**Kick-off: pedestal hydraulic rock breaker boom**

Small underground mines lose hours when oversize ore blocks the grizzly above the ore pass. They want a fixed hydraulic arm with a breaking hammer, delivered with its own power pack and worked from a cab. Each mine orders one. We expect 30 a year.

**Work**
- Stand the hammer upright on the grizzly anywhere from 4 m to 7.2 m from the swing axis, and reach 9.5 m stretched.
- Cover a sector of at least 150°.
- Carry the hammer with its mounting, 2,050 kg, at full reach.
- Withstand raking loads at the tool's tip of 19 kN sideways and 75 kN in the arm's plane.
- Strike with at least 2.5 kJ, 300 times a minute, for half of each shift.

**Site**
- The concrete plinth is 1.6 m above the grizzly and offers 4 m by 2.2 m for everything. The arm may overhang its front edge.
- The supply is 380 V, 50 Hz, cleared for a 45 kW main motor.
- The mines stock breaker tools with a 140 mm shank.
- The air is wet and full of grit.
- Underground hoists lift 3 t, so no single lift may weigh more.
- A burst hose must not drop the arm.
- The tool and every joint pin must come out underground with hand tools and a hoist, without burning.

**Money and shop**
- The selling price is about EUR 95,000, so the works cost must stay under EUR 62,000.
- We are a heavy fabrication and machining shop. No single tool, pattern or mould for this product may cost more than EUR 3,000, and two welders are all we can give it.

Please come back with a layout, the load cases and an honest list of weak spots.

## Design

## What the grizzly asks of the arm

The cases I size for are these:

- **Stretched hold.** The hammer's centre is taken 1.1 m beyond its pin. With estimated link masses, the arm then puts about 225 kN·m on the boom's foot pin.
- **Tool caught, lift cylinder at relief.** With the tool 3.5 m out, 499 kN·m at the foot pin becomes about 582 kN·m at the swing axis.
- **Raking.** 19 kN sideways twists the boom. 75 kN in plane bends dipper and hammer bracket.

## Layout choices

| Question | Chosen | Alternative | Why it loses |
|---|---|---|---|
| Cover 4 to 7.2 m upright | Boom 3,900 mm, dipper 2,600 mm | Telescopic boom | 3.2 m of sliding faces in grit, and hoses that must pay out |
| Swing 150° | Post on two pins, two cylinders | Slewing ring with geared motor | A full turn is not needed, and a large bought ring works against the cost aim |
| Number of swing cylinders | Two, cross-ported | One | It has no lever at 59° off centre |
| Tilt the hammer | Cylinder straight to the bracket | Four-bar linkage | The direct cylinder already gives 111°; a linkage adds pins to grease |
| Power pack | Beside the pedestal | Inside it | Motor and pump are 1,145 mm long; the bulkheads stand 1,040 mm apart |
| Hammer | Built here | Bought | Boring and turning are our trade, and a bought hammer brings another maker's margin |

## Holding the post

The post's two tongues sit in jaws 650 mm apart. The caught-tool case gives 582 / 0.65 = 895 kN on each 100 mm pin. Two 70 mm bushes carry that at 895,000 / (2 × 70 × 100) = 64 MPa. Of the twelve M36 anchors, the rear four then see about 123 kN each with the arm straight ahead, or 123,000 / 817 = 150 MPa.

The swing cylinders are 110 mm bore with 63 mm rods. At 25 MPa one pushes 238 kN while the other pulls 160 kN, on a lever of 182 mm: 398 × 0.182 = 72 kN·m at centre. The end cushions are followed by polyurethane buffers at ±85°.

## Boom and dipper

Both links are closed hollow sections. The boom is 300 × 350 × 14 mm, the dipper 300 × 250 × 18 mm. The sideways rake acts up to 5.16 m off the boom's axis, so the boom carries 98 kN·m of twist: 98 × 10⁶ / (2 × 96,100 × 14) = 36 MPa. An open section of the same plate would pass 1,100 MPa in free twist. The dipper bends sideways by at most 19 × 5.16 = 98 kN·m, about 75 MPa.

| Joint | Cylinder bore/rod × stroke, mm | Needed, stretched | Given at 25 MPa |
|---|---|---|---|
| Boom | 170/125 × 1,400 | 225 kN·m | 567 kN × 0.84 m = 476 kN·m |
| Dipper | 140/100 × 1,720 | about 83 kN·m | 188 kN pull × 0.645 m = 121 kN·m |
| Tilt | 140/100 × 1,090 | 22 kN·m | 188 kN pull × 0.63 m = 118 kN·m |

With the boom at its lowest, the lift cylinder's lever shrinks to 440 mm. It still gives 250 kN·m against about 200. As drawn, dipper and tilt share cap, head and gland; the stronger dipper cylinder asked for below ends that saving in drawings and set-ups. The lift barrel's hoop stress is 25 × 170 / (2 × 15) = 142 MPa.

The lift rod is sized against buckling at the shock valves' 30 MPa, where the cylinder pushes 681 kN. One of 110 mm would leave a factor of only 2.0. At 125 mm the rod is (125 / 110)⁴ = 1.67 times as stiff, and rod and barrel together buckle at an estimated 2,150 kN fully out: 2,150 / 681 = 3.2.

The lift cylinder's 80 mm pins carry 567,000 / (80 × 84) = 84 MPa on hardened bushes, behind dust lips and with a grease nipple.

## The blow

The piston has lands of 150 mm between stems of 140 and 130 mm. Oil lifts it 60 mm against nitrogen, then a spool feeds the upper ring. At 17 MPa oil and 1.8 MPa gas the drive is (17 × 2,121 + 1.8 × 13,273) × 0.06 = 3.6 kJ before losses, and about 3.3 kJ is expected. A blow should take some 0.34 L, so 125 L/min makes about 370 a minute.

The hammer takes 35 kW of oil power and puts 20 kW into the blow. The other 15 kW is heat. At half duty that is 7.5 kW, against a 15 kW cooler. In one long spell, though, the hammer alone fills that cooler, before the pump's losses; the heat balance must be worked out, and the cooler enlarged if it falls short.

The cell floats in a welded box between buffers and shimmed wear plates, so the shell is replaceable plate work.

## Making thirty a year without patterns

Castings would need patterns beyond the tool limit. Everything structural is cut plate, sawn tube and turned bar. Bosses and sleeves are welded in, and their bores are finished afterwards.

| Pieces | Material | Process and what it asks |
|---|---|---|
| Pedestal, post, lugs, bracket, housing | S355 | Cut flat, welded; few bends, open access for the torch |
| Boom, dipper, pack frame | S355 hollow section | Sawn square or mitred |
| Bosses, sleeves | S355 | Turned; spigots locate most bosses for welding |
| Pins | 42CrMo4 | Turned, induction hardened, ground |
| Bushes | 16MnCr5 | Turned, case hardened, ground |
| Barrels, caps, heads, eyes | S355 | Sawn, turned, bevelled for full welds, honed |
| Rods | C45; swing rods 42CrMo4 | Ground, chromed |
| Glands, upper carrier | Ductile iron | Turned |
| Hammer blocks | 42CrMo4 | Sawn, deep bored, ground faces |
| Hammer piston, spool, lower carrier, tool bushes | 16MnCr5 | Turned, hardened, ground |
| Accumulator diaphragm | NBR | Compression moulded, one small mould |
| Tank sheets | S235 | Laser cut, bent, welded |

Motor, pump, five-section valve, cooler, filters, cabinet, hoses, seals and the tool are bought.

## Oil across four moving joints

The arm's hoses leave the valve under the hood and loop over the swing axis. Four steel tubes run along the boom, two for the hammer and two for tilt. Loops cross the knee, and each of the two hammer lines on the dipper has a stop valve, so the hammer can be taken off without draining the line. Each port of the three arm cylinders has a burst valve that shuts at 160 L/min. No cable rides on the arm.

## Putting it up underground

1. Set the pedestal on its anchors and pin in the swing cylinders.
2. Push the post into the jaws and pin it.
3. Add lift cylinder, boom, dipper cylinder, dipper and tilt cylinder, shimming each joint.
4. Pin on the finished hammer.
5. Fit valve, hood and power pack, then the hoses.

Each of the 17 pins is held by a keeper with two M12 bolts and has an M20 thread in its head for an eye bolt or slide hammer. The tool's retainers are driven out through holes in the housing.

## Check against the brief

| Target | Verdict |
|---|---|
| Upright from 4 to 7.2 m | Met: about 3.5 to 7.29 m |
| 9.5 m stretched | Met, but only just: 9.51 m with the tool pushed home, 9.57 m with it hanging out |
| 2,050 kg at full reach | Met by all three cylinders; summed from its pieces the hammer may reach about 2.4 t, which they also hold; the dipper cylinder's buckling below |
| 150° sector | Met: 170° |
| Raking 19 and 75 kN | Sideways missed beyond 72 × (30 / 25) / 19 = 4.5 m with the arm at centre, and at any reach near the swing's ends, as its shock valves open; in plane the dipper cylinder's pull holds only 226 × 0.99 / 5.16 = 43 kN, and the tilt cylinder's 226 × 0.68 / 2.54 = 61 kN; see below. Strength to be tested; the bracket's throat is estimated at 160 MPa |
| 2.5 kJ, 300 a minute, half duty | To be tested; about 3.3 kJ and 370 expected |
| 140 mm tool | Met in diameter, with bushes bored 140.5 mm; not shown for the flats and the 115 mm striking end, which need the drawings of the mines' tools |
| 45 kW, 380 V, 50 Hz | Met by the 45 kW motor if the pump, at 37.5 kW of oil power and 18 MPa, is at least 37.5 / 45 = 83% efficient, which its data sheet must confirm; a stroke at 25 MPa overloads the motor for seconds |
| Plinth 4 × 2.2 m, 1.6 m high | Met: about 3.6 × 1.9 m |
| Burst hose | Not met yet where a split hose loses less than 160 L/min; a full burst is to be tested; see below |
| 3 t per lift | Met: the heaviest lifts are the hammer and the pedestal, each under 2.5 t by its pieces |
| Pins and tool by hand tools | To be tested on seized pins; each has a bolted keeper and a pulling thread |
| Wet grit | To be tested: dust lips, wipers, IP55 motor, IP65 cabinet |
| EUR 62,000, EUR 3,000 per tool, two welders | Not costed; served by plate work, swing cylinders and our own hammer. Works cost, mould price and welding hours for thirty a year are to be worked out before release |
| Worked from a cab | Not complete: the valve is electric and a cable leads to the cab, but the joysticks aren't in the model yet and must be added |

Weak spots, all still open:

- **Slow leaks.** A leak under 160 L/min does not shut a burst valve, and the arm sinks. Nobody may stand under it. The bank's load-holding valves must move to the cylinder ports, in the burst valves' place, with relief at 30 MPa. At rest the spools must drain these hoses to the tank, so that no trapped pressure holds a valve open or hinders its relief. Their pilot ratio and the pilot lines to them have still to be worked out.
- **Buckling.** Counting the rod's stiffness over the whole length, the dipper cylinder's factor fully out is 1.6. The stiffer barrel brings it to an estimated 2.4, still low for industrial cylinders, and at the shock valves' 30 MPa only 2.4 × 25 / 30 = 2.0 is left. It needs a thicker rod, sized at 30 MPa, and a wider bore as well: in the present one a 115 mm rod would leave 125 kN × 0.645 m = 81 kN·m of pull for the 83 needed. The tail lugs, 116 mm apart, must then make room for the rod, and boom, dipper and lugs must be checked for the greater push; all this adds weight and cost.
- **Sideways force.** At centre the swing gives 72 / 3.5 = 21 kN near in, but only 10 kN at 7.2 m. Into its ends the torque falls to an estimated 22 kN·m. Holding the raking loads everywhere takes wider swing, dipper and tilt cylinders, and a bracket checked for the greater force; whether the arm may give way instead has yet to be asked of the mines.
- **Bracket.** When a shock valve opens at 30 MPa, its throat may reach 235 MPa. The 45 mm cheeks yield at 335 MPa, but their fatigue is not yet calculated; if they fail there, they must be thicker.
- **Cabinet.** The boom passes about 170 mm from it near one stop. Anyone standing at its door could be crushed, so a fence round the sweep, with a gate switch that stops pump and valves, must be delivered with every arm and counted in the works cost. Its course has to be settled with each mine, since ore must still be tipped inside it.

I have not yet drawn the holding valves, the stronger dipper cylinder or the fence into the model that follows. The valves and that cylinder hold up its release for manufacture, as do the raking loads and the bracket, and no arm may start work without the fence.

design.py (build123d, millimetres) builds the pieces and their assembly, and ends with product, the parts list, where each made piece names the folder of its shop programs. Its other words: bodies: what moves as one, the first standing still; joins: how the copies of a body hold; joints: a tree, each at 0 in the pose drawn; stops: copies that meet at the end of a range; loops: pins that close a linkage; cables: drawn only; order: each copy with the way it comes from, and how far; show: about six seconds of the product at work; stands: false if it is held, hung or bolted down; mounted: what a wall, door or bench holds; digs: goes into the ground; yearly: how many are made in a year; spec: the ratings, loads, sizes and flows of such a product; drives: what moves each axis; tools: tool points with their payload. Part 1 of 5:

FILE: design.py
"""Pedestal rock breaker boom: swing post, boom, dipper and boxed hammer, with its power pack."""

import math
from collections import namedtuple
from functools import cache

from build123d import *


SIDES = (-1, 1)
X, Y, Z = Vector(1, 0, 0), Vector(0, 1, 0), Vector(0, 0, 1)
PRESSURE = 25  # MPa, at the relief valve

# Pose and axes. In a link's own plane x runs outward, y to its top and z across.
SWUNG, BOOM_RISE, KNEE_TURN, NOSE_TURN = 26, 41, -143.2, 99.6
PLINTH_H = 1591  # the tool stands on the floor; the concrete is the site's work
SWING_HALF = 85  # the other axes end with their cylinders' strokes
FOOT_PIN, LIFT_BASE = (500, 1060), (1056, 344)  # on the post
KNEE_PIN, LIFT_ROD, DIPPER_BASE = (3900, 0), (3270, -280), (760, 300)  # on the boom
NOSE_PIN, TAIL_PIN, TILT_BASE = (2568, 407), (-975, 180), (445, 642)  # on the dipper
TILT_ROD = (629, 265)  # on the bracket

# Pin joints
MAIN, LINK, SMALL = 100, 80, 60  # pins
PIN_PLAY, PIN_HEAD, PIN_TAIL, PRESS = 0.25, 25, 5, 0.09  # pressing a bush in takes 0.07 of the play
SEAT = {MAIN: 115, LINK: 95, SMALL: 75}
BUSH_LENGTH = {MAIN: 70, LINK: 84, SMALL: 54}
SPIGOT, BOSS_D, BOSS_T = {MAIN: 150, LINK: 130}, {MAIN: 190, LINK: 170}, 25
SLEEVE_D = {MAIN: 180, LINK: 150}
LUG_T, LUG_R, LUG_IN, PROUD = 25, 95, 58, 5  # cylinder lugs; a boss stands proud of their inner face
SHIM_T, SHIM_GAP, DUST_W = 2.5, 3, 8  # shims are picked to leave 1 of end float
FIT_UP = 0.4  # room round what is welded into a hole; the fitter dresses the cut edge until it goes in
KEEPER, KEEPER_BITE, KEEPER_BOLTS = (50, 110, 10), 10, (22, 35)
WASHER_D, WASHER_T = 180, 10  # faced to suit the welded jaws
PULLER = (20, 22)  # thread and its depth in a pin's head, for an eye bolt or a slide hammer

# Pedestal: x back from the swing axis, y across
FRONT, REAR, HALF_W, HEIGHT, CORNER_R, SEAM = 360, 1130, 790, 930, 200, 560
SLAB_T, FRONT_T, WALL_T = 50, 30, 15
WALL_H, MID = HEIGHT - 2 * SLAB_T, HEIGHT / 2
JAW_R, JAW_ROOT, JAW_GAP = 170, 310, 180
WEB, WEB_AT = (150, JAW_GAP, 30), 215
WINDOW = (950, 260)
BASE = (240, 1250, 920)  # front, rear, half width
ANCHORS = [(x, s * y) for x, y in ((295, 450), (295, 720), (550, 860), (940, 860), (1195, 250), (1195, 720)) for s in SIDES]
ANCHOR_HOLE = 48  # cast-in anchors stray by 3; plate washers cover the play
BULKHEAD_AT, SHELF_W, SHELF_T, SHELF_GAP, SHELF_BOSS = 520, 250, 40, 256, (150, 60)
TRUNNION, EAR_RADIUS, EAR_ANGLE, EAR_R, EAR_T = (510, 155), 290, 42, 65, 30
EYE_T, FRONT_EYES = 20, (FRONT + 15, 420)
REAR_EYES = (1000, 540)  # with the front pair they lie round the centre of gravity
BUFFER_D, BUFFER_H, BUFFER_AT = 170, 115, (485, 745)
HOOD, HOOD_T, HOOD_R, VISOR = (370, 1130, 600, 485), 5, 125, 140  # front, rear, half width, height
HOOD_FOOT, HOOD_BOLTS = (660, 50, 10), (450, 970)
HOSE_HATCH = (665, 900, 290, 510)
OPENING, COVER_LAP, EARTH_AT = (380, 220), 50, (745, 860)
HANDLE, HANDLE_AT, KEYHOLE = (12, 140, 60), 260, (24, 26)  # rod, span, height; the keyhole's eye and its drop
RATING_PLATE, RATING_AT, LABEL_T = (36, 55), (23, 815), 1.5  # degrees round the corner, and height
VALVE_AT, VALVE_BOLTS, SECTIONS, SECTION_PITCH = (740, 40), (100, 110), 5, 60

# Post
POST_BACK, POST_FRONT, POST_IN, POST_T = 370, 800, 210, 40
FLOOR_Y, FLOOR_T, FLOOR_NOSE, BACK_T, BACK_TOP, LID_Y = 90, 60, 980, 30, 870, 700
POST_Y, RIB_Y = FLOOR_Y + FLOOR_T, 400  # a second lid backs the toe lugs
TONGUE_T, TONGUE_R, SWING_SLEEVE = 100, 150, JAW_GAP - 2 * WASHER_T - 0.5
PAD_D, PAD_T, PAD_AT = 130, 30, (470, 735)
STOP_RIB, TOE_RIB = (540, 585, 740, 90), (25, 600)  # the wedge beside each pad: heel, peak, toe, height; a toe lug's tail up the post: depth, top
GUIDE, GUIDES_AT = (12, 80, 80), ((700, 930), (740, 560))  # hoops for the lift cylinder's hose on the post's far side: rod, span, height

# Boom and dipper: hollow sections to EN 10210
Tube = namedtuple("Tube", "depth width wall corner start end centre diaphragms")
BOOM = Tube(300, 350, 14, 35, 110, 3665, -25, (850, 420, 3180))  # the box runs on between the fork plates as far as the dipper lets it
DIPPER = Tube(300, 250, 18, 36, -720, 2330, 372, (-420, 2030))
BOOM_TOP, CAP_T, DIAPHRAGM_T, FOOT_T, FORK_T, DOUBLER_T = BOOM.centre + BOOM.depth / 2, 12, 10, 20, 40, 15
BOOM_EYES, BOOM_EYE_AT = (990, 3125), 100
DIPPER_SLOTS, DIPPER_SLOT = (-650, -200), (240, 100)  # for plug welds

# Oil lines: cutting rings and swivel nuts of the heavy series to ISO 8434-1, 25S (40 MPa) to the cylinders, 30S (25 MPa) to hammer and pump.
# Hoses are DN19 and DN25, compact spiral, 35 MPa to ISO 18752; they bend to R120 and R150.
Run = namedtuple("Run", "tube wall hose nut flats")
SMALL_RUN, LARGE_RUN = Run(25, 4, 32, 36, 46), Run(30, 4, 38, 42, 50)
PIPE_BEND, NUT_GRIP, NUT_PITCH, HOSE_BENDS, SWING_BENDS, HOSE_LEAD = 60, 20, 2, (170, 240), (125, 185), 25
PIPE_END = 65  # straight and round for a cutting ring: over twice the length of its nut
BOOM_PIPE, PIPE_HEIGHTS, CLAMPS_AT = (380, 3780), {LARGE_RUN: 157, SMALL_RUN: 215}, (440, 2010, 3715)
CLAMP, CLAMP_POST_T, CLIP_PAD, CLIP_ARM, CLIP_H = (30, 110, 24.5), 12, (40, 40), 26, 20
DIPPER_PIPE_Y, DIPPER_PIPE_OUT, PIPE_RISER, STOP_VALVE, PIPE_TAIL, CLIPS_AT = 355, 185, (480, PIPE_END + PIPE_BEND, 20), (1570, 1670), (175, 35, PIPE_END), (680, 1750)
G34, G1, G38, NIPPLE = (26.44, 1.814), (33.25, 2.309), (16.66, 1.337), (10, 1)  # threads to ISO 228 and DIN 71412
ELBOW_H, ELBOW_REACH, BURST_H = 34, 48, 32  # a hose-burst valve under the elbow

# Cylinders: z along the axis from the base pin
Size = namedtuple("Size", "bore outside rod bolt pilot cap")
Ram = namedtuple("Ram", "name size stroke closed neck piston")
LARGE, MEDIUM, SLEW = Size(170, 200, 125, 48, 64, 70), Size(140, 168, 100, 48, 64, 70), Size(110, 132, 63, 30, 44, 85)
SIZE_NAMES = {LARGE: "Lift", MEDIUM: "Arm", SLEW: "Swing"}
EYE_D, EYE_W, EYE_NECK = {LINK: 145, SMALL: 110}, {LINK: 100, SMALL: 70}, {LINK: 110, SMALL: 80}
EYE_ROOT, EYE_SPIGOT, EYE_SPIGOT_L = {LINK: 50, SMALL: 28}, {LINK: 40, SMALL: 20}, 8
LIFT = Ram("Lift", LARGE, 1400, 2460, EYE_NECK[LINK], 110)  # the long pistons serve as stop tubes
FOLD = Ram("Dipper", MEDIUM, 1720, 2335, EYE_NECK[LINK], 110)
TILT = Ram("Tilt", MEDIUM, 1090, 1660, EYE_NECK[LINK], 80)
SWING = Ram("Swing", SLEW, 510, 320, -608, 70)  # its origin is the trunnion
CAP_SPIGOT, PILOT_L, HEAD_L, GLAND_FLANGE, GLAND_THREAD, GLAND_NOSE = 5, 16, 150, 20, 60, 54
CAP_PORT, HEAD_PORT, PORT_FLAT, GLAND_PITCH = 27, 38, 5, 3
ROD_LEAD = (4, 6)  # lead-in for the gland's seals, at the piston's end: under the rod, long
HEAD_PILOT, PORT_RELIEF = (6, 5), (4, 8, 58, 6)  # over the bore, deep; over the bore, from, to, ramps
SPEAR_D, SPEAR_L, SPEAR_PLAY, SPEAR_SEAL = 58, 70, 0.2, (66, 77, 84)  # the swing's end cushion; its seal's groove: across, from, to
CARTRIDGE, CARTRIDGE_NOSE, BYPASS = (20, 1.5), 14, (44, 8)  # two valves beside the spear: thread and nose; the way to each: radius, d
ROD_SEALS = (("guide ring", 3, 62, 87), ("guide ring", 3, 93, 118), ("buffer seal", 15, 124, 131), ("rod seal", 15, 138, 149))  # groove over the rod, from, to
WIPERS, WIPER_SHOULDER = {LARGE: (15, 9.5, 10), MEDIUM: (15, 9.5, 10), SLEW: (10, 6.3, 7)}, 2  # ISO 6195 A: groove over the rod, its width, shoulder over the rod
CORD, CORD_DEEP, CORD_WIDE, HEAD_SEAL, LIP = 5, 4, 6.5, (65, 73.5), 0.15
SMALL_CORD, SMALL_DEEP, SMALL_WIDE, PILOT_RING, PISTON_BOLT, PISTON_GRIP = 3, 2.4, 4, 6, 110, 30
BAND_W, BAND_T = 35, 4
COLLAR = (154, SHELF_GAP - 2, 100)

# Bracket and housing, from the nose pin
TOOL_X, FLANGE_X, FLANGE_HALF, PLATE_Y, PLATE_T, FLANGE_T, HOUSING_END, FOOT_H = 345, (-70, 630), 280, -190, 30, 35, -1940, 70
HOUSING_TOP, HOUSING_LOW = PLATE_Y - PLATE_T - FLANGE_T, HOUSING_END + FOOT_H
FLANGE_BOLTS = [(x, s * z) for x, z in ((-40, 250), (173, 250), (387, 250), (600, 250), (600, 150), (-40, 150)) for s in SIDES]
CHEEK_T = 45  # the horns of the cheeks take the whole force of the tilt cylinder in bending
CHEEK_OUT = LUG_IN + CHEEK_T
GUSSETS, RIBS = ((503, 180), (282, 180), (66, 80)), (294, 35)
ROOM, SHEET_T, SIDE_T, BACK_X, KINK = 185.5, 20, 25, -45, (-1410, -1220)
HOUSING_BACK_T = 12  # it leaves 12 behind the accumulator
PLUG_AT, PLUG_D, SLOT_AT = (153, -542), 50, (121, -865)
DATA_PLATE, DATA_AT = (175, 85), (284, -772)

# Percussion cell: z up the tool from the housing's foot, x toward the valve
BODY, TIE_AT, TIE_D, TIE_PITCH, TIE_IN = 320, 115, 42, 3, 80
CUSHION_T = 20
Z_FRONT, Z_CYLINDER, Z_BACK, Z_TOP, Z_COVER = FOOT_H + 2 * CUSHION_T, 630, 1270, 1570, PLATE_Y - PLATE_T - HOUSING_END
TOOL_D, TOOL_HEAD, TOOL_TIP, TOOL_POINT, Z_THRUST, Z_STRIKE = 140, 115, -595, 480, 490, 560
TOOL_DROP, PISTON_DROP, DASHPOT = 65, 55, 50  # with no rock under the tool, oil brakes the piston onto a seat of its own, and the hammer stops
COUNTER_D, CHAMBER_D, LAND_D, TOP_D, BLOW, GAS_D, GAS_L = 190, 170, 150, 130, 80, 200, 175
Z_LANDS, Z_PISTON_TOP, Z_GALLERIES, Z_SEAL_DRAINS, Z_RELIEF = (855, 915, 985, 1058), 1350, (874, 1090), {"lower": 736, "upper": 1182}, 766
CELL_EYE, BODY_EYE, PISTON_EYE = (24, 40), (20, 32), (16, 28)  # threads for DIN 580 eye bolts, and their depths
CELL_EYE_AT, BODY_EYE_AT = (25, 128), 135  # the whole cell hangs plumb from the back head
CARRIER_FLANGE, RING_GALLERY_D, LEAD_IN, FACE_DEEP = (220, 12), 158, 3.5, 2.3
Z_LOWER_BUSH, Z_UPPER_BUSH, Z_BUSH_PINS, BUSH_PIN_X = 265, (340, 520), (190, 430), 97
RETAINER_D, RETAINER_L, RETAINER_Y, Z_RETAINER, STOP_PIN_D, STOP_PIN_X, Z_STOP_PIN = 60, 209.5, 85, 300, 20, 115, 280
STOP_PIN_L, Z_GREASE, SQUEEZE = 200, 360, 12
WEAR, WEAR_SHIM, Z_WEAR, PEG_D, PEG_L, PEG_AT = (280, 130, 20), 5, (185, 1505), 30, 18, 80  # shims of 2 to 8 are picked to leave 0.5 a side in the welded box
BRIDGE_T, Z_BRIDGE = 25, 1450
BLOCK, Z_BLOCK, GALLERY_X, GALLERY_Y, FEED_D, RETURN_D = (90, 220, 515), 710, 45, 53, 32, 22
Z_LIFT, Z_BLOW, BLOW_PORT = 856, 1115, (44, 20)  # a slot where the spool opens it
CONTROL_PORTS = ((0, 921, 10), (-GALLERY_Y, 970, 12))  # signal and vent: y, z, d
SIGNAL_JET = (*CONTROL_PORTS[0][:2], 5)  # in the valve block the signal port is a jet that damps the spool
PORTS = ((GALLERY_Y, Z_LIFT, FEED_D), (GALLERY_Y, Z_RELIEF, 12), *CONTROL_PORTS, *((-GALLERY_Y, z, 10) for z in Z_SEAL_DRAINS.values()), (0, Z_BLOW, BLOW_PORT[0]))
Z_FEED, Z_DRAIN, Z_LEAK, Z_HOSE, BLOCK_BOLTS = 1160, 1030, 862, 1110, [(s * 84, z) for s in SIDES for z in (760, 1065, 1200)]
SPOOL_D, SPOOL_COLLAR, SPOOL_TAIL, SPOOL_STROKE, Z_COLLAR, Z_STEP = 50, 60, 52, 30, 885, 927
SPOOL_SEAT, Z_SPOOL_SEAT = (SPOOL_D + 5, SPOOL_D + 0.35), Z_STEP + 1.4  # its shoulder is coned like the step that stops it, and spares the bore's edge
CAP_PCD, CAP_SCREWS = 75, 8  # of the valve cap
HOLD_VENT, HOLD_FEED, SPOOL_NECK, SPOOL_FLAT = (940, 5), (953, 2), (46, 945), (4, 20)  # holding ports: z, d; neck: d, up to; flat: deep, long
ACC_D, ACC_T, ACC_PCD, ACC_DISH, ACC_SINK, Z_ACC = 280, 58, 245, (192, 160, 26), (26, 27), 915  # dish: rim, floor, depth
ACC_CROWN, ACC_GAS = (200, 17), (3, 42)  # the cover's crown: across, high; its charging valve: depth of the flat in the rim, distance from the crown
MEMBRANE_T, BEAD, BEAD_GROOVE, PLENUM, PLENUM_AT, SIEVE = 4, (210, 9), (12, 3.6), (60, 6), 42, (3, 5.5, 5)  # sieve: hole, pitch, rings
BUFFER_TOP_D, DISC_T, SPIGOT_D, SPIGOT_IN, GAS_AT = 240, 15, 50, 15, (-60, 1400)

# Power pack, from its own corner
PACK_AT, PACK_L, PACK_W, SHS, SHS_WALL, CANOPY = (500, 1420), 1200, 1120, 100, 5, 250
HIP_SLOPE, HIP_GAP, CORNER_PLATE, CROWN = 32, 180, (200, 10), (500, 420, 15)
TANK_X, TANK, TANK_T, TANK_R, LID_T = 560, (530, 1100, 720), 4, 6, 12
BED, MOTOR_AT, MOTOR_H, MOTOR_FEET, BELL_L = (450, PACK_W, 20), (325, 405), 225, (178, (149, 460)), 240  # IEC 225M, B35
FLANGE_D, MOTOR_SPIGOT, SHAFTS, KEYS = 450, 350, (60, 31.75), ((18, 4), (8, 3.5))  # flange FF400; motor's and pump's shaft, and their keys: width, height over it
HUBS, SET_SCREW, SET_AT = (105, 90), (10, 16), (95, 200)  # the coupling's hubs, and the set screw over each key
SUCTION_D, SUCTION_AT, SUCTION_L, BAFFLE = 60, 100, 380, (260, 600)
SAE_BORE, SAE_HOLES, SAE_FLANGE = 63, (50.8, 88.9), (89, 114, 14)  # flange 2 1/2 inch to ISO 6162-1
SUCTION_PAD, PAD_HOLES, SUCTION_VALVE_T, BELLOWS_L = (90, 180, 20), (50, 150), 35, 100
CLEAN_D, CLEAN_Z, CLEAN_RIM, CLEAN_T, GASKET, EARTH_LUG_T, BED_EARTH = 250, 175, 40, (20, 12), (3, 2.5), 2.5, (165, 190)  # gasket: free, squeezed
CABINET, CABINET_AT, CABINET_BOLTS, RAIL_T = (250, 900, 855), (320, 440), ((420, 920), (600, 1150)), 10
COOLER_AT, COOLER_BOLTS, RETURN_AT, BREATHER_AT, LEVEL_AT = (0, 180), (100, 300), (-150, -400), (170, -440), (170, -280)
DROP_AT, SIGHT_AT, SOCKET = (-75, -510), (130, 620), (55, 16)  # the relief valve's return and the sight glass

COARSE = {5: 0.8, 8: 1.25, 10: 1.5, 12: 1.75, 16: 2, 20: 2.5, 24: 3, 30: 3.5, 36: 4, 48: 5}
CLEAR_M16 = 17.5
HEXAGON = {10: (16, 6.4, 8.4), 12: (18, 7.5, 10.8), 16: (24, 10, 14.8), 20: (30, 12.5, 18), 24: (36, 15, 21.5), 36: (55, 22.5, 31), 42: (65, 26, 34)}  # flats, head, nut
POINT = math.tan(math.radians(31))  # rise of a drill's cone


# ---- Ways of drawing

Drilled = namedtuple("Drilled", "at along d depth tap pitch", defaults=(0, 0))  # tap: depth of the thread
Turned = namedtuple("Turned", "outside inside grooves holes", defaults=((), (), ()))  # (d, z) upward; grooves (d, from, to)


def tapped(at, along, d, tap, depth=None, pitch=None):
    pitch = pitch or COARSE[d]
    return Drilled(at, along, d, depth or math.ceil(tap + 3 * pitch), tap, pitch)


def stepped(at, along, d, depth):
    """A deep gallery is drilled 2 larger for its first half."""
    return [Drilled(at, along, d + 2, depth // 2), Drilled(Vector(at) + along * (depth // 2), along, d, depth - depth // 2)] if depth > 12 * d > 200 else [Drilled(at, along, d, depth)]


def polar(r, degrees):
    return r * math.cos(math.radians(degrees)), r * math.sin(math.radians(degrees))


def eye(centre, r):
    return (*centre, r, "eye")


def outline(nodes):
    """A face, anticlockwise round corners (x, y), rounded corners (x, y, r) and eyes."""
    spots, radii = [Vector(n[0], n[1]) for n in nodes], [n[2] if len(n) == 4 else 0 for n in nodes]
    runs = []
    for k, a in enumerate(spots):
        b, ra, rb = spots[(k + 1) % len(nodes)], radii[k], radii[(k + 1) % len(nodes)]
        way = (b - a).normalized().rotate(Axis.Z, math.degrees(math.asin((ra - rb) / (b - a).length)))
        runs.append([a + way.cross(Z) * ra, b + way.cross(Z) * rb, way])
    edges = []
    for k, node in enumerate(nodes):
        before, after = runs[k - 1], runs[k]
        if len(node) == 3:
            back = node[2] * math.tan(math.radians(before[2].get_angle(after[2])) / 2)
            before[1], after[0] = before[1] - before[2] * back, after[0] + after[2] * back
        if len(node) > 2:
            edges.append(Edge.make_tangent_arc(before[1], before[2], after[0]))
    return Face(Wire(edges + [Edge.make_line(a, b) for a, b, _ in runs]))


def box(x0, x1, y0, y1, *r):
    return [(x0, y0, *r), (x1, y0, *r), (x1, y1, *r), (x0, y1, *r)]


def centred(w, h, *r):
    return box(-w / 2, w / 2, -h / 2, h / 2, *r)


def slot(a, b, w):
    return [eye(a, w / 2), eye(b, w / 2)]


def drill_of(hole):
    r, core = hole.d / 2, (hole.d - hole.pitch) / 2
    side = [(r, 0), (r, hole.tap), (core, hole.tap), (core, hole.depth)] if 0 < hole.tap < hole.depth else [(r, 0), (r, hole.depth)]
    half = Face(Wire.make_polygon([(x, 0, z) for x, z in [(0, 0), *side, (0, hole.depth + side[-1][0] * POINT)]]))
    return Plane(origin=hole.at, z_dir=hole.along).location * Solid.revolve(half, 360, Axis.Z)


def plate(nodes, t, holes=(), windows=(), drilled=()):
    with BuildPart() as piece:
        with BuildSketch():
            add(outline(nodes))
            for centre, d in holes:
                with Locations(centre):
                    Circle(d / 2, mode=Mode.SUBTRACT)
            for window in windows:
                add(outline(window), mode=Mode.SUBTRACT)
        extrude(amount=t, dir=Z)
        for hole in drilled:
            add(drill_of(hole), mode=Mode.SUBTRACT)
    return piece.part


def turned(shape, cuts=()):
    low, high = shape.outside[0][1], shape.outside[-1][1]
    inside = list(shape.inside) or [(0, low), (0, high)]
    with BuildPart() as piece:
        with BuildSketch(Plane.XZ):
            Polygon(*((d / 2, z) for d, z in [*shape.outside, *reversed(inside)]), align=None)
            for d, z0, z1 in shape.grooves:
                far = 0 if is_inner(shape, d, z0) else 500
                with Locations((min(d / 2, far), z0)):
                    Rectangle(abs(far - d / 2), z1 - z0, align=Align.MIN, mode=Mode.SUBTRACT)
        revolve(axis=Axis.Z)
        for tool in [*map(drill_of, shape.holes), *cuts]:
            add(tool, mode=Mode.SUBTRACT)
    return piece.part


def diameter_at(profile, z):
    return next((a + (b - a) * (z - p) / (q - p) for (a, p), (b, q) in zip(profile, profile[1:]) if p <= z < q), 0)


def is_inner(shape, d, z):
    return d - diameter_at(shape.inside, z) < diameter_at(shape.outside, z) - d


def barrel(d, z0, z1, edge=1):
    """A diameter with chamfered ends; a negative edge gives a bore's lead-ins."""
    return [(d - 2 * edge, z0), (d, z0 + abs(edge)), (d, z1 - abs(edge)), (d - 2 * edge, z1)]


def ring(outside, inside, h):
    with BuildPart() as piece:
        with BuildSketch():
            Circle(outside / 2)
            if inside:
                Circle(inside / 2, mode=Mode.SUBTRACT)
        extrude(amount=h)
    return piece.part


def block(x0, x1, y0, y1, z0, z1):
    return Solid.make_box(x1 - x0, y1 - y0, z1 - z0, Plane(origin=(x0, y0, z0)))


def rod(at, along, d, length):
    return Solid.make_cylinder(d / 2, length, Plane(origin=at, z_dir=along))


def lead_in(at, along, d, length):
    """A mouth of 30 degrees, for an O-ring."""
    return Solid.make_cone(d / 2 + length / math.sqrt(3), d / 2 - length / math.sqrt(3), 2 * length, Plane(origin=at, z_dir=along))


def face_groove(at, along, d, wide, deep):
    return rod(at, along, d, deep) - rod(at, along, d - 2 * wide, deep)


def hexagon(at, along, flats, length):
    base = Plane(origin=at, z_dir=along)
    corners = [base.from_local_coords(polar(flats / math.sqrt(3), 60 * k)) for k in range(6)]
    return Solid.extrude(Face(Wire.make_polygon(corners)), base.z_dir * length)


def unit(solids, cuts=()):
    with BuildPart() as piece:
        for solid in solids:
            add(solid)
        for cut in cuts:
            add(drill_of(cut) if isinstance(cut, Drilled) else cut, mode=Mode.SUBTRACT)
    return piece.part


def hollow_section(w, h, wall, corner, z0, z1, mitre=0):
    with BuildPart() as piece:
        with BuildSketch(Plane.XY.offset(z0 - 2 * w * bool(mitre))):
            RectangleRounded(w, h, corner)
            RectangleRounded(w - 2 * wall, h - 2 * wall, corner - wall, mode=Mode.SUBTRACT)
        extrude(amount=z1 - z0 + 4 * w * bool(mitre))
        if mitre:
            normal = Z.rotate(Axis.Y, -mitre)
            split(bisect_by=Plane(origin=(0, 0, z0), z_dir=normal), keep=Keep.TOP)
            split(bisect_by=Plane(origin=(0, 0, z1), z_dir=normal), keep=Keep.BOTTOM)
    return piece.part


def rolled(width, t, radius, x0, x1, legs):
    """Plate on z = 0, flat from x0 to x1, turned up through a right angle at either end to the height in legs."""
    big, (left, right) = radius + t, legs
    start = [(x0 - big + t, left), (x0 - big, left), (x0 - big, 0, big)] if left else [(x0, t), (x0, 0)]
    nodes = [*start, (x1 + big, 0, big), (x1 + big, right), (x1 + radius, right), (x1 + radius, t, radius), *[(x0 - radius, t, radius)] * bool(left)]
    with BuildPart() as piece:
        with BuildSketch(Plane.XZ):
            add(outline(nodes))
        extrude(amount=width / 2, both=True)
    return piece.part


def bent_pipe(first, angle, last):
    """Along x, then a bend toward y."""
    with BuildPart() as piece:
        with BuildLine():
            lead = Line((0, 0), (first, 0))
            bend = JernArc(lead @ 1, lead % 1, PIPE_BEND, angle)
            Line(bend @ 1, bend @ 1 + (bend % 1) * last)
        with BuildSketch(Plane.YZ):
            Circle(LARGE_RUN.tube / 2)
            Circle(LARGE_RUN.tube / 2 - LARGE_RUN.wall, mode=Mode.SUBTRACT)
        sweep()
    return piece.part


def pipe(run, length):
    return ring(run.tube, run.tube - 2 * run.wall, length)


# ---- Pin joints

BOOM_SIDE, DIPPER_SIDE, EYE_SIDE = BOOM.width / 2, DIPPER.width / 2, LUG_IN - PROUD
BOSSES = {"Lug boss": (LINK, LUG_T + PROUD), "Dipper boss": (LINK, DIPPER_SIDE + LUG_T - EYE_SIDE), "Lift boss": (LINK, BOOM_SIDE + FORK_T - EYE_SIDE),
          "Bracket boss": (LINK, CHEEK_T + PROUD), "Knee boss": (MAIN, FORK_T + PROUD), "Post boss": (MAIN, POST_T + PROUD)}  # pin, length of the spigot
PINS = {"Lug pin": (LINK, 2 * (LUG_IN + LUG_T + BOSS_T)), "Dipper pin": (LINK, 2 * (DIPPER_SIDE + LUG_T + BOSS_T)), "Lift pin": (LINK, 2 * (BOOM_SIDE + FORK_T + BOSS_T)),
        "Bracket pin": (LINK, 2 * (CHEEK_OUT + BOSS_T)),
        "Knee pin": (MAIN, 2 * (BOOM_SIDE + FORK_T + BOSS_T)), "Foot pin": (MAIN, 2 * (POST_IN + POST_T + BOSS_T)), "Swing pin": (MAIN, JAW_GAP + 2 * SLAB_T - PIN_TAIL - 2),
        "Ear pin": (SMALL, EYE_W[SMALL] + 2 + 2 * EAR_T), "Trunnion pin": (SMALL, SHELF_BOSS[1] + SHELF_T + BUSH_LENGTH[SMALL] - PIN_TAIL - 1)}  # diameter, grip
SLEEVES = {"Foot sleeve": (MAIN, 2 * (POST_IN - PROUD - SHIM_GAP)), "Knee sleeve": (MAIN, 2 * (BOOM_SIDE - PROUD - SHIM_GAP)),
           "Nose sleeve": (LINK, 2 * (DIPPER_SIDE - PROUD - SHIM_GAP)), "Swing sleeve": (MAIN, SWING_SLEEVE)}  # pin, length


def keeper_holes(pin, centre, z, angle=0):
    spots = [Vector(pin / 2 + KEEPER_BOLTS[0], s * KEEPER_BOLTS[1], z).rotate(Axis.Z, angle) + Vector(*centre) for s in SIDES]
    return [tapped(spot, -Z, 12, 18, 21) for spot in spots]


def boss_shape(name):
    pin, spigot = BOSSES[name]
    outside = [(SPIGOT[pin] - 2, -spigot), (SPIGOT[pin], 1 - spigot), (SPIGOT[pin], 0), (BOSS_D[pin], 0), (BOSS_D[pin], BOSS_T - 2), (BOSS_D[pin] - 4, BOSS_T)]
    return Turned(outside, barrel(pin, -spigot, BOSS_T, -1.5), holes=keeper_holes(pin, (0, 0), BOSS_T))


def pin_shape(name):
    d, grip = PINS[name]
    return Turned(barrel(d - PIN_PLAY, -grip - PIN_TAIL, PIN_HEAD, 3), holes=[tapped(Z * PIN_HEAD, -Z, *PULLER)])


def sleeve_shape(name):
    """Its seats are honed after welding; the room between its bushes holds grease. The two swing sleeves are first bored right through, with one bar."""
    pin, length = SLEEVES[name]
    seat, deep, half = SEAT[pin], BUSH_LENGTH[pin] + DUST_W, length / 2
    low = [(seat + 2, -half), (seat, 1 - half), (seat, deep - half), (pin + 6, deep - half)]
    grease = tapped(X * SLEEVE_D[pin] / 2, -X, NIPPLE[0], 8, (SLEEVE_D[pin] - pin) / 2, NIPPLE[1])
    if length == SWING_SLEEVE:
        low, grease = low[:2], Drilled(grease.at, -X, 6, grease.depth)  # fed through the tongue
    return Turned(barrel(SLEEVE_D[pin], -half, half, 2), low + [(d, -z) for d, z in reversed(low)], holes=[grease])


def bush_shape(pin):
    """Grease comes in by the outer groove and a cross hole, and spreads along the inner one."""
    half = BUSH_LENGTH[pin] / 2
    return Turned(barrel(SEAT[pin] + PRESS, -half, half), barrel(pin, -half, half, -1), [(SEAT[pin] - 3, -4, 4), (pin + 3, -4, 4)], [Drilled(X * SEAT[pin] / 2, -X, 5, 10)])


THRUST_WASHER = Turned(barrel(WASHER_D, 0, WASHER_T), barrel(MAIN + 1, 0, WASHER_T, -1))
TRUNNION_BOSS = Turned(barrel(SHELF_BOSS[0], 0, SHELF_BOSS[1], 2), barrel(SMALL, 0, SHELF_BOSS[1], -1.5), holes=keeper_holes(SMALL, (0, 0), SHELF_BOSS[1]))


@cache
def make_boss(name):
    return turned(boss_shape(name))


@cache
def make_trunnion_boss():
    return turned(TRUNNION_BOSS)


@cache
def make_pin(name):
    d = PINS[name][0]
    return turned(pin_shape(name), [block(d / 2 - KEEPER_BITE - 0.5, d, -d, d, -0.5, KEEPER[2] + 0.5)])


@cache
def make_sleeve(name):
    return turned(sleeve_shape(name))


@cache
def make_bush(pin):
    return turned(bush_shape(pin))


@cache
def make_thrust_washer():
    return turned(THRUST_WASHER)


@cache
def make_shim(pin):
    return ring(SPIGOT[pin], pin + 1, SHIM_T)


@cache
def make_keeper():
    """Its origin lies on the pin's surface."""
    wide, long, t = KEEPER
    return plate(box(-KEEPER_BITE, wide - KEEPER_BITE, -long / 2, long / 2, 8), t, [((KEEPER_BOLTS[0], s * KEEPER_BOLTS[1]), 13.5) for s in SIDES])


@cache
def make_dust_seal(pin):
    return make_seal(pin - PIN_PLAY, SEAT[pin] + 0.3, DUST_W - 1)


@cache
def make_grease_nipple():
    head = Turned([(6, 3), (4.9, 4.4), (4.9, 5.8), (6.5, 6.8), (6.5, 7.9), (3.2, 10.5)])
    return unit([rod(-Z * 5.5, Z, NIPPLE[0], 5.5), hexagon((0, 0, 0), Z, 11, 3), turned(head)])


# ---- Screws

@cache
def make_bolt(d, length):
    return unit([rod(-Z * length, Z, d, length), hexagon((0, 0, 0), Z, *HEXAGON[d][:2])])


@cache
def make_cap_screw(d, length):
    return unit([rod(-Z * length, Z, d, length), rod((0, 0, 0), Z, 1.5 * d, d)], [hexagon(Z * d / 2, Z, {8: 6, 16: 14, 20: 17, 30: 22, 48: 36}[d], d)])


@cache
def make_button_screw():
    return turned(Turned([(5, -10), (5, 0), (9.5, 0), (9.5, 0.4), (8.6, 1.1), (6.6, 2.1), (3.8, 2.75)]), [hexagon(Z, Z, 3, 2)])


@cache
def make_nut(d):
    return unit([hexagon((0, 0, 0), Z, HEXAGON[d][0], HEXAGON[d][2])], [rod((0, 0, 0), Z, d, d)])


@cache
def make_lock_nut():
    flats, _, h = HEXAGON[24]
    return unit([hexagon((0, 0, 0), Z, flats, h), turned(Turned([(33.8, h), (33.8, h + 4.7), (28.8, h + 7.2)]))], [rod((0, 0, 0), Z, 24, 30)])


WASHERS = {24: (44, 25, 4), 36: (85, 37, 10), 42: (78, 43, 7)}
ANCHOR_L, ANCHOR_TOP = 150, 130  # the 750 more that lie in the concrete, with their anchor plates, are left out


@cache
def make_washer(d):
    return ring(*WASHERS[d])


@cache
def make_anchor():
    return unit([rod(Z * (ANCHOR_TOP - ANCHOR_L), Z, 36, ANCHOR_L)])


# ---- Pedestal

def slab_nodes(front, rear, half, r):
    return [eye((0, 0), JAW_R), (front, -JAW_ROOT * front / FRONT - 30, 60), (front, -half, r), (rear, -half, r), (rear, half, r), (front, half, r), (front, JAW_ROOT * front / FRONT + 30, 60)]


DECK_HOLES = [*keeper_holes(MAIN, (0, 0), SLAB_T), *(tapped((x, s * (HOOD[2] + HOOD_FOOT[1] / 2), SLAB_T), -Z, 12, 20) for x in HOOD_BOLTS for s in SIDES),
              *(tapped((VALVE_AT[0] + a * VALVE_BOLTS[0], VALVE_AT[1] + b * VALVE_BOLTS[1], SLAB_T), -Z, 12, 20) for a in SIDES for b in SIDES)]
JAW_HOLES = keeper_holes(MAIN, (0, 0), SLAB_T)
FRONT_HOLES = [tapped((s * BUFFER_AT[0], BUFFER_AT[1], FRONT_T), -Z, 20, FRONT_T + 1, FRONT_T + 1) for s in SIDES]
COVER_BOLTS = [(a * (OPENING[0] + COVER_LAP / 2), MID + b * (OPENING[1] - 60)) for a in SIDES for b in SIDES]
REAR_HOLES = [tapped((*spot, WALL_T), -Z, 12, WALL_T + 1, WALL_T + 1) for spot in COVER_BOLTS]
BASE_HOLES = [tapped((*EARTH_AT, SLAB_T), -Z, 12, 22)]
SIDE_WALL = (WALL_H, WALL_T, CORNER_R - WALL_T, CORNER_R - (REAR - FRONT) / 2, (REAR - FRONT) / 2 - CORNER_R, (HALF_W - SEAM,) * 2)
HOOD_TOP = (2 * (HOOD[2] - HOOD_T), HOOD_T, HOOD_R, HOOD[0] - VISOR, HOOD[1] - HOOD_R - HOOD_T, (0, HOOD[3] - 130))  # hoses leave under its rear edge


@cache
def make_base_plate():
    return plate(slab_nodes(*BASE, 80), SLAB_T, [((0, 0), MAIN), *((spot, ANCHOR_HOLE) for spot in ANCHORS)], [box(FRONT + 70, REAR - 70, -460, 460, 80)], BASE_HOLES)


@cache
def make_deck():
    hatch = box(FRONT + 60, VALVE_AT[0] - VALVE_BOLTS[0] - 25, -300, 300, 60)  # for the trunnion pins
    return plate(slab_nodes(FRONT, REAR, HALF_W, CORNER_R), SLAB_T, [((0, 0), MAIN)], [hatch, box(*HOSE_HATCH, 60)], DECK_HOLES)


@cache
def make_jaw_plate():
    return plate([eye((0, 0), JAW_R), (FRONT, -JAW_ROOT), (FRONT, JAW_ROOT)], SLAB_T, [((0, 0), MAIN)], drilled=JAW_HOLES)


@cache
def make_jaw_web():
    return plate(box(FRONT - WEB[0], FRONT, 0, WEB[1]), WEB[2])


@cache
def make_front_wall():
    reach = (WINDOW[0] - WINDOW[1]) / 2
    return plate(box(-SEAM, SEAM, SLAB_T, HEIGHT - SLAB_T), FRONT_T, windows=[slot((-reach, MID), (reach, MID), WINDOW[1])], drilled=FRONT_HOLES)


@cache
def make_rear_wall():
    w, h = OPENING
    return plate(box(-SEAM, SEAM, SLAB_T, HEIGHT - SLAB_T), WALL_T, windows=[box(-w, w, MID - h, MID + h, 100)], drilled=REAR_HOLES)  # service opening


@cache
def make_rear_cover():
    """It hangs on its two upper bolts by keyholes."""
    (w, h), upper = (half + COVER_LAP for half in OPENING), [spot for spot in COVER_BOLTS if spot[1] > MID]
    holes = [((x, y - KEYHOLE[1]), KEYHOLE[0]) if (x, y) in upper else ((x, y), 13.5) for x, y in COVER_BOLTS]
    holes += [((a * HANDLE_AT, MID + b * HANDLE[1] / 2), HANDLE[0] + FIT_UP) for a in SIDES for b in SIDES]
    return plate(box(-w, w, MID - h, MID + h, 60), HOOD_T, holes, [slot((x, y - KEYHOLE[1]), (x, y), 13.5) for x, y in upper])


@cache
def make_hoop(d, span, high):
    with BuildPart() as piece:
        with BuildLine(Plane.XZ):
            FilletPolyline((0, 0), (0, high), (span, high), (span, 0), radius=2 * d)
        with BuildSketch():
            Circle(d / 2)
        sweep()
    return piece.part


@cache
def make_side_wall():
    return rolled(*SIDE_WALL)


@cache
def make_bulkhead():
    return plate(box(FRONT + FRONT_T, REAR - WALL_T, SLAB_T, HEIGHT - SLAB_T), WALL_T, [((860, MID), 340)])


@cache
def make_shelf():
    start = FRONT + FRONT_T
    return plate(box(start, start + SHELF_W, -BULKHEAD_AT, BULKHEAD_AT), SHELF_T, [((TRUNNION[0], s * TRUNNION[1]), SMALL) for s in SIDES])


@cache
def make_lifting_eye():
    return plate([(-65, 0), (65, 0), eye((0, 60), 48)], EYE_T, [((0, 60), 50)])


@cache
def make_rating_plate():
    """Rolled to the pedestal's corner, and stuck on."""
    with BuildPart() as piece:
        with BuildSketch(Plane.YZ):
            Rectangle(RATING_PLATE[1], LABEL_T, align=Align.MIN)
        revolve(axis=Axis((0, 0, CORNER_R + LABEL_T), -Y), revolution_arc=RATING_PLATE[0])
    return piece.part


@cache
def make_swing_buffer():
    outside = [(BUFFER_D, 0), (BUFFER_D, BUFFER_H - 12), (BUFFER_D - 24, BUFFER_H)]
    return turned(Turned(outside, [(22, 0), (22, 25), (48, 25), (48, BUFFER_H)]))


@cache
def make_hood_top():
    return rolled(*HOOD_TOP)


@cache
def make_hood_side():
    front, rear, _, h = HOOD
    return plate([(front, 0), (rear, 0), (rear, h, HOOD_R + HOOD_T), (front - VISOR, h), (front - VISOR, h - 20), (front, h - 110, 60)], HOOD_T)


@cache
def make_hood_foot():
    long, wide, t = HOOD_FOOT
    return plate(box(HOOD[0] + 10, HOOD[0] + 10 + long, -wide / 2, wide / 2), t, [((x, 0), 13.5) for x in HOOD_BOLTS])


def stud_of(at, along, run=LARGE_RUN):
    """The male half of a hose connection, ending at `at`."""
    at = Vector(at)
    return [hexagon(at - along * 36, along, run.flats - 4, 14), rod(at - along * 22, along, run.nut, 22)]


WORK_PORTS = [(Vector(s * 35, 136, 150 + SECTION_PITCH * k), Y) for k in range(-1, SECTIONS) for s in SIDES]  # the swing section has two pairs
SUPPLY_PORTS = [(Vector(116, s * 45, 62), X) for s in SIDES]
HAMMER_PORTS = (6, 7)
VALVE_PORTS = [(*port, LARGE_RUN if k in HAMMER_PORTS or port in SUPPLY_PORTS else SMALL_RUN) for k, port in enumerate(WORK_PORTS + SUPPLY_PORTS)]
VALVE_SOCKET = (Vector(0, -130, 62), -Y)


@cache
def make_valve_bank():
    top = 150 + SECTION_PITCH * (SECTIONS - 0.5)
    solids = [block(-120, 120, -130, 130, 0, 15), block(-80, 80, -100, 100, 15, 116), block(-74, 74, -94, 94, 116, top), block(-80, 80, -100, 100, top, top + 30), rod(VALVE_SOCKET[0], Y, 30, 30)]
    for k in range(SECTIONS):
        z = 150 + SECTION_PITCH * k
        solids += [block(-80, 80, -100, 100, z - 27, z + 27), *(rod((s * 35, -100, z), -Y, 46, 90) for s in SIDES)]
    solids += [s for port in VALVE_PORTS for s in stud_of(*port)]
    return unit(solids, [rod((a * VALVE_BOLTS[0], b * VALVE_BOLTS[1], 0), Z, 13.5, 15) for a in SIDES for b in SIDES] + [rod(VALVE_SOCKET[0], Y, 17, 25)])


# ---- Post

TONGUE_GREASE = 120
TONGUE_HOLE = tapped((*polar(TONGUE_R, TONGUE_GREASE), TONGUE_T / 2), (*polar(-1, TONGUE_GREASE), 0), NIPPLE[0], 8, TONGUE_R - SLEEVE_D[MAIN] / 2 + 2, NIPPLE[1])
EAR_PIN = polar(EAR_RADIUS, EAR_ANGLE)
EAR_HOLES = [h for s in SIDES for h in keeper_holes(SMALL, (EAR_PIN[0], s * EAR_PIN[1]), EAR_T, -s * 10)]


@cache
def make_post_floor():
    half = POST_IN + POST_T
    return plate([(POST_BACK, -half), (FLOOR_NOSE, -half, 110), (FLOOR_NOSE, half, 110), (POST_BACK, half)], FLOOR_T, [((580, 0), 200)])


@cache
def make_post_side():
    nodes = [(POST_BACK, POST_Y), (POST_FRONT, POST_Y), (POST_FRONT, 870, 80), (575, 1245, 70), eye(FOOT_PIN, FOOT_PIN[0] - POST_BACK)]
    return plate(nodes, POST_T, [(FOOT_PIN, SPIGOT[MAIN] + FIT_UP)])


@cache
def make_post_back():
    return plate(box(-POST_IN, POST_IN, POST_Y, BACK_TOP), BACK_T)


@cache
def make_post_front():
    return plate(box(-POST_IN, POST_IN, POST_Y, LID_Y + SHEET_T), LUG_T)


@cache
def make_post_lid():
    return plate(box(POST_BACK + BACK_T, POST_FRONT - 10 - LUG_T, -POST_IN, POST_IN), SHEET_T, [((580, 0), 40)])


@cache
def make_post_doubler():
    return plate([(POST_BACK + 10, FLOOR_Y + 10), (POST_FRONT - 10, FLOOR_Y + 10), (POST_FRONT - 10, 280), (635, 375, 160), (480, 250, 120), (POST_BACK + 10, 240)], 12)


@cache
def make_tongue():
    return plate([eye((0, 0), TONGUE_R), (POST_BACK, -POST_IN + 20), (POST_BACK, POST_IN - 20)], TONGUE_T, [((0, 0), SLEEVE_D[MAIN] + FIT_UP)], drilled=[TONGUE_HOLE])


@cache
def make_swing_ear():
    x, y = EAR_PIN
    nodes = [(POST_BACK, -POST_IN + 10), (POST_BACK, POST_IN - 10), eye((x, y), EAR_R), eye((x, -y), EAR_R)]
    return plate(nodes, EAR_T, [((x, s * y), SMALL) for s in SIDES], drilled=EAR_HOLES)


@cache
def make_toe_lug():
    root, (deep, top) = POST_FRONT - 10, TOE_RIB
    nodes = [(root, POST_Y), (FLOOR_NOSE - 30, POST_Y), eye(LIFT_BASE, LUG_R), (root + deep, LIFT_BASE[1] + LUG_R - 10, 90), (root + deep, top, 15), (root, top)]
    return plate(nodes, LUG_T, [(LIFT_BASE, SPIGOT[LINK] + FIT_UP)])


@cache
def make_stop_rib():
    heel, peak, toe, high = STOP_RIB
    return plate([(heel, 0), (toe, 0), (peak, high, 15)], TONGUE_T)


@cache
def make_stop_pad():
    return ring(PAD_D, 0, PAD_T)


# ---- Boom and dipper

@cache
def make_link_tube(tube):
    return hollow_section(tube.depth, tube.width, tube.wall, tube.corner, tube.start, tube.end)


@cache
def make_link_cap(tube):
    return plate(centred(tube.depth - tube.wall, tube.width - tube.wall, tube.corner - tube.wall / 2), CAP_T)


@cache
def make_diaphragm(tube):
    less = 2 * tube.wall + FIT_UP / 2
    return plate(centred(tube.depth - less, tube.width - less, tube.corner - tube.wall + 4), DIAPHRAGM_T, [((0, 0), 80)])


@cache
def make_foot_plate():
    low = BOOM.centre - BOOM.depth / 2
    nodes = [eye((0, 0), 140), (250, low, 300), (1000, low, 60), (1330, BOOM.centre, 25), (1080, BOOM_TOP, 60), (200, BOOM_TOP, 300)]
    return plate(nodes, FOOT_T, [((0, 0), SLEEVE_D[MAIN] + FIT_UP)], [box(x, x + 230, -70, 30, 40) for x in (485, 820)])  # slots for plug welds


@cache
def make_fork_plate():
    nodes = [eye(KNEE_PIN, BOOM_TOP), (3020, BOOM_TOP, 60), (2790, -20, 45), (2960, -150, 200), (3165, -185, 30), eye(LIFT_ROD, 115), (3570, -190, 200), (3760, -165, 300)]
    return plate(nodes, FORK_T, [(KNEE_PIN, SPIGOT[MAIN] + FIT_UP), (LIFT_ROD, SPIGOT[LINK] + FIT_UP)])


@cache
def make_knee_doubler():
    return plate([eye(KNEE_PIN, BOOM_TOP - 8), (3200, BOOM_TOP - 8, 10), (3630, -145, 80)], DOUBLER_T, [(KNEE_PIN, BOSS_D[MAIN] + FIT_UP)])


@cache
def make_boom_lug():
    return plate([(390, BOOM_TOP), (865, BOOM_TOP), eye(DIPPER_BASE, LUG_R)], LUG_T, [(DIPPER_BASE, SPIGOT[LINK] + FIT_UP)])


@cache
def make_lift_lug():
    """Inner lugs carry the long bosses next to the cylinder's eye."""
    low = BOOM.centre - BOOM.depth / 2
    return plate([eye(LIFT_ROD, LUG_R), (BOOM.end - 15, low), (BOOM.diaphragms[2] - 10, low)], LUG_T, [(LIFT_ROD, SPIGOT[LINK] + FIT_UP)])


@cache
def make_tail_lug():
    low, end = DIPPER.centre - DIPPER.depth / 2, DIPPER.start - CAP_T
    nodes = [eye(TAIL_PIN, LUG_R), (end, low - 25), (end + 130, low - 25), (end + 130, low), (end, low), (end, low + DIPPER.depth - 20)]
    return plate(nodes, LUG_T, [(TAIL_PIN, SPIGOT[LINK] + FIT_UP)])


@cache
def make_tilt_lug():
    top = DIPPER.centre + DIPPER.depth / 2
    return plate([(100, top), (TILT_BASE[0] + LUG_R - 5, top), eye(TILT_BASE, LUG_R)], LUG_T, [(TILT_BASE, SPIGOT[LINK] + FIT_UP)])


@cache
def make_dipper_side():
    sling = (-320, 575)
    nodes = [eye((0, 0), 135), (285, 70, 25), (225, 170, 120), (310, 315, 150), (530, 420), (790, 528, 6), (560, 565, 70), eye(TILT_BASE, 105), (-240, 555, 20), eye(sling, 50),
             (-385, 545, 15), (-760, 538, 100), eye(TAIL_PIN, 125), (-730, 190, 200), (-400, 172, 250)]
    holes = [((0, 0), SLEEVE_D[MAIN] + FIT_UP), (TAIL_PIN, SPIGOT[LINK] + FIT_UP), (TILT_BASE, SPIGOT[LINK] + FIT_UP), (sling, 45)]
    return plate(nodes, LUG_T, holes, [slot((x, DIPPER.centre), (x + DIPPER_SLOT[0], DIPPER.centre), DIPPER_SLOT[1]) for x in DIPPER_SLOTS])


@cache
def make_nose_plate():
    sling = (2040, 562)
    nodes = [eye(NOSE_PIN, 120), (2105, 527, 15), eye(sling, 52), (1975, 505, 15), (1785, DIPPER.centre, 20), (2030, 222, 80), (2190, 215, 150)]
    return plate(nodes, LUG_T, [(NOSE_PIN, SPIGOT[LINK] + FIT_UP), (sling, 48)])


# ---- Oil lines

CLAMP_Y = sum(PIPE_HEIGHTS.values()) / 2

CLAMP_HOLE, PAD_HOLE = tapped((0, CLAMP_Y, CLAMP_POST_T), -Z, 10, CLAMP_POST_T + 1, CLAMP_POST_T + 1), tapped((0, 0, CLIP_PAD[1]), -Z, 10, CLIP_PAD[1] + 1, CLIP_PAD[1] + 1)
RISER_PIPE = (PIPE_END, 90, STOP_VALVE[0] - PIPE_RISER[0] - PIPE_BEND)


@cache
def make_clamp_post(foot):
    return plate(box(-20, 20, foot, CLAMP_Y + CLAMP[1] / 2), CLAMP_POST_T, drilled=[CLAMP_HOLE])


@cache
def make_clamp_half():
    """Half of a twin clamp; the tubes' axes lie on z = 0."""
    w, long, t = CLAMP
    return unit([block(-w / 2, w / 2, -long / 2, long / 2, 0.5, t + 0.5)], [rod((0, 0, 0), Z, 11, 30), *(rod((-w, y - CLAMP_Y, 0), X, run.tube, 2 * w) for run, y in PIPE_HEIGHTS.items())])


@cache
def make_clip_pad():
    return plate(centred(CLIP_PAD[0], CLIP_PAD[0]), CLIP_PAD[1], drilled=[PAD_HOLE])


@cache
def make_pipe_clip():
    """Half of a clamp for one tube, whose axis lies on z = 0."""
    return unit([block(-15, 15, -13, CLIP_ARM + 21, 0.5, CLIP_H)], [rod((0, 0, 0), Z, 11, CLIP_H), rod((-15, CLIP_ARM, 0), X, LARGE_RUN.tube, 30)])


@cache
def make_boom_pipe(run):
    return pipe(run, BOOM_PIPE[1] - BOOM_PIPE[0])


@cache
def make_dipper_pipe():
    return bent_pipe(*RISER_PIPE)


@cache
def make_tail_pipe():
    return bent_pipe(*PIPE_TAIL)


@cache
def make_stop_valve():
    long = STOP_VALVE[1] - STOP_VALVE[0]
    solids = [block(20, long - 20, -30, 30, -30, 30), hexagon(-X * NUT_GRIP, X, LARGE_RUN.flats, long + 2 * NUT_GRIP), rod((long / 2, 0, 28), Z, 16, 14), block(-40, long / 2 + 12, -10, 10, 42, 47)]
    return unit(solids, [rod(-X * NUT_GRIP, X, 24, long + 2 * NUT_GRIP), rod((0, 0, 0), -X, LARGE_RUN.tube, NUT_GRIP), rod(X * long, X, LARGE_RUN.tube, NUT_GRIP)])


FERRULE = (25, 85)  # the hose lies in it from, to


@cache
def make_hose_end(run, for_tube):
    solids = [hexagon(-Z * NUT_GRIP, Z, run.flats, NUT_GRIP + 6), rod(Z * 6, Z, 30, 10), rod(Z * 16, Z, run.hose + 7, FERRULE[1] - 16)]
    return unit(solids, [rod((0, 0, 0), -Z, run.tube if for_tube else run.nut, NUT_GRIP), rod((0, 0, 0), Z, run.hose - 18, FERRULE[0]), rod(Z * FERRULE[0], Z, run.hose + 0.2, FERRULE[1])])


@cache
def make_elbow(for_tube):
    at, run = Z * ELBOW_H, SMALL_RUN
    outlet = [hexagon(at + X * 19, X, run.flats, ELBOW_REACH + NUT_GRIP - 19)] if for_tube else [rod(at, X, run.nut, ELBOW_REACH)]
    socket = [rod(at + X * ELBOW_REACH, X, run.tube, NUT_GRIP)] * for_tube
    return unit([rod(-Z * 14, Z, G34[0], 14), hexagon((0, 0, 0), Z, 36, 8), block(-19, 19, -19, 19, 8, ELBOW_H + 19), *outlet], [rod(-Z * 14, Z, 18, 14 + ELBOW_H + 9), rod(at, X, 18, ELBOW_REACH), *socket])


@cache
def make_burst_valve():
    """It stands in a cylinder's port and shuts when oil leaves faster than its valve section lets it."""
    return unit([rod(-Z * 14, Z, G34[0], 14), hexagon((0, 0, 0), Z, 36, BURST_H)], [rod(-Z * 14, Z, 18, 14 + BURST_H), rod(Z * BURST_H, -Z, G34[0], 16)])


@cache
def make_adaptor(drop=0):
    """drop: a tube under it, which leads oil below the tank's level."""
    return unit([rod(-Z * 18, Z, G1[0], 18), *stud_of(Z * 36, Z), rod((0, 0, 0), -Z, 28, 18 + drop)], [rod(Z * 36, -Z, 22, 54 + drop)])


# ---- Cylinders

def barrel_span(ram):
    start = ram.neck + ram.size.cap
    return start, start + CAP_SPIGOT + ram.stroke + ram.piston


def pin_of(ram):
    return SMALL if ram is SWING else LINK


def rod_length(ram):
    return ram.closed - EYE_NECK[pin_of(ram)] - (barrel_span(ram)[0] + CAP_SPIGOT + ram.piston)


def head_d(size):
    return size.bore + 46


def gland_thread(size):
    return size.bore + 10


def port_hole(d, z, tap=17):
    return tapped((d / 2 - PORT_FLAT, 0, z), -X, G34[0], tap, 21, G34[1])


def port_flat(d, z):
    return block(d / 2 - PORT_FLAT, d, -d, d, -1, z + 22)


CARTRIDGES = [(Vector(0, s * (SLEW.outside / 2 - PORT_FLAT), CAP_PORT), Y * s) for s in SIDES]


# Cap and head are bevelled through the barrel's wall, and their spigots back the root; the welds that fill the grooves are left out
def cap_shape(size):
    """The swing's cap is bored for the cushion spear. The oil that the spear shuts in leaves by a needle and a relief valve, and comes back by a check valve."""
    top, root, spigot, port = size.cap + CAP_SPIGOT, size.bore + 3, size.bore - 0.06, port_hole(size.outside, CAP_PORT)
    outside = [(size.outside - 12, 0), (size.outside, 6), (size.outside, size.cap - (size.outside - root) / 2), (root, size.cap), (spigot, size.cap), (spigot, top - 1), (spigot - 2, top)]
    if size is SLEW:
        floor = top - SPEAR_L - 3
        holes = [port, Drilled(port.at, -X, 18, port.at[0] - SPEAR_D / 3)]
        for at, out in CARTRIDGES:
            holes += [tapped(at, -out, CARTRIDGE[0], 12, 22, CARTRIDGE[1]), Drilled(at, -out, CARTRIDGE_NOSE, port.at[0] - SPEAR_D / 3), Drilled(out * BYPASS[0] + Z * top, -Z, BYPASS[1], top - CAP_PORT)]
        return Turned(outside, [(0, 0), (0, floor), (SPEAR_D, floor), (SPEAR_D, top - 1), (SPEAR_D + 2, top)], [SPEAR_SEAL], holes)
    return Turned(outside, holes=[port, Drilled(port.at, -X, 18, port.at[0]), Drilled(Z * top, -Z, 24, top - CAP_PORT + 5)])


def barrel_seat(ram):
    """It centres the head."""
    start, end = barrel_span(ram)
    return Drilled(Z * (end - start), -Z, ram.size.bore + HEAD_PILOT[0], HEAD_PILOT[1])


def port_relief(size):
    """It lets the piston's seal pass the port untouched."""
    over, start, end, ramp = PORT_RELIEF
    return [(size.bore, start), (size.bore + over, start + ramp), (size.bore + over, end - ramp), (size.bore, end)]


def head_shape(size):
    d, thread, start, pilot, root = head_d(size), gland_thread(size), HEAD_L - GLAND_THREAD, size.bore + HEAD_PILOT[0] - 0.06, size.bore + HEAD_PILOT[0] + 2
    outside = [(pilot - 3, -HEAD_PILOT[1] - 0.5), (pilot, 1 - HEAD_PILOT[1]), (pilot, 0), (root, 0), (d, (d - root) / 2), (d, HEAD_L - 2), (d - 4, HEAD_L)]
    inside = [(size.bore, outside[0][1]), *port_relief(size), (size.bore, start - 6), (size.bore + 4, start), (thread, start), (thread, HEAD_L)]
    return Turned(outside, inside, [(thread + 1, start, start + 8)], [port_hole(d, HEAD_PORT, 21)])


def rod_seals(size):
    (over, wide, _), top = WIPERS[size], HEAD_L + GLAND_FLANGE - WIPER_SHOULDER
    return *ROD_SEALS, ("wiper", over, top - wide, top)


def gland_shape(size):
    thread, land, top, bore, mouth = gland_thread(size), size.bore - 0.1, HEAD_L + GLAND_FLANGE, size.rod + 0.5, size.rod + WIPERS[size][2]
    outside = [(size.rod + 26, 0), (size.rod + 26, GLAND_NOSE), (land - 3, GLAND_NOSE), (land, GLAND_NOSE + 4), (land, HEAD_L - GLAND_THREAD + 9), (thread, HEAD_L - GLAND_THREAD + 9),
               (thread, HEAD_L), (head_d(size) - 12, HEAD_L), (head_d(size) - 12, top - 3), (head_d(size) - 18, top)]
    floor = rod_seals(size)[-1][2]
    grooves = [(size.rod + over, z0, z1) for _, over, z0, z1 in rod_seals(size)] + [(size.bore - 2 * CORD_DEEP, *HEAD_SEAL), (thread - 5, HEAD_L - 8, HEAD_L)]
    spanner = [Drilled((*polar((size.rod + head_d(size)) / 4, 45 + 90 * k), top), -Z, 10, 10) for k in range(4)]
    return Turned(outside, [(bore + 2, 0), (bore, 1), (bore, floor), (mouth, floor), (mouth, top)], grooves, spanner)


def piston_seals(ram):
    """Kind, groove under the bore, from, to."""
    return ("wear ring", 3, 6, 26), ("piston seal", 15, ram.piston / 2 - 4, ram.piston / 2 + 4), ("wear ring", 3, ram.piston - 27, ram.piston - 7)


def piston_shape(ram):
    """A pilot centres it in the rod's end, and an O-ring on the pilot keeps oil from passing along the bolt."""
    size = ram.size
    head, hole, pilot, top, seat = 1.5 * size.bolt + 3, size.bolt + 2, size.pilot - 0.1, ram.piston + PILOT_L, ram.piston - PISTON_GRIP
    spear = [(SPEAR_D - 3, -SPEAR_L), (SPEAR_D - SPEAR_PLAY, 4 - SPEAR_L), (SPEAR_D - SPEAR_PLAY, 0)] * (ram is SWING)
    outside = [*spear, *barrel(size.bore - 1, 0, ram.piston, 2), (pilot, ram.piston), (pilot, top - 1), (pilot - 2, top)]
    grooves = [(size.bore - under, z0, z1) for _, under, z0, z1 in piston_seals(ram)]
    grooves.append((size.pilot - 2 * SMALL_DEEP, ram.piston + PILOT_RING, ram.piston + PILOT_RING + SMALL_WIDE))
    return Turned(outside, [(head, outside[0][1]), (head, seat), (hole, seat), (hole, top)], grooves)


def rod_holes(ram):
    """The seat for the piston's pilot, the thread for its bolt, and the seat for the eye's spigot."""
    return (Drilled((0, 0, 0), Z, ram.size.pilot, PILOT_L + 2), tapped((0, 0, 0), Z, ram.size.bolt, PISTON_BOLT - PISTON_GRIP + 8),
            Drilled(Z * rod_length(ram), -Z, EYE_SPIGOT[pin_of(ram)], EYE_SPIGOT_L + 1))


def eye_grease(pin):
    return tapped((-EYE_D[pin] / 2, 0, EYE_W[pin] / 2), X, NIPPLE[0], 8, (EYE_D[pin] - SEAT[pin]) / 2 + 3, NIPPLE[1])
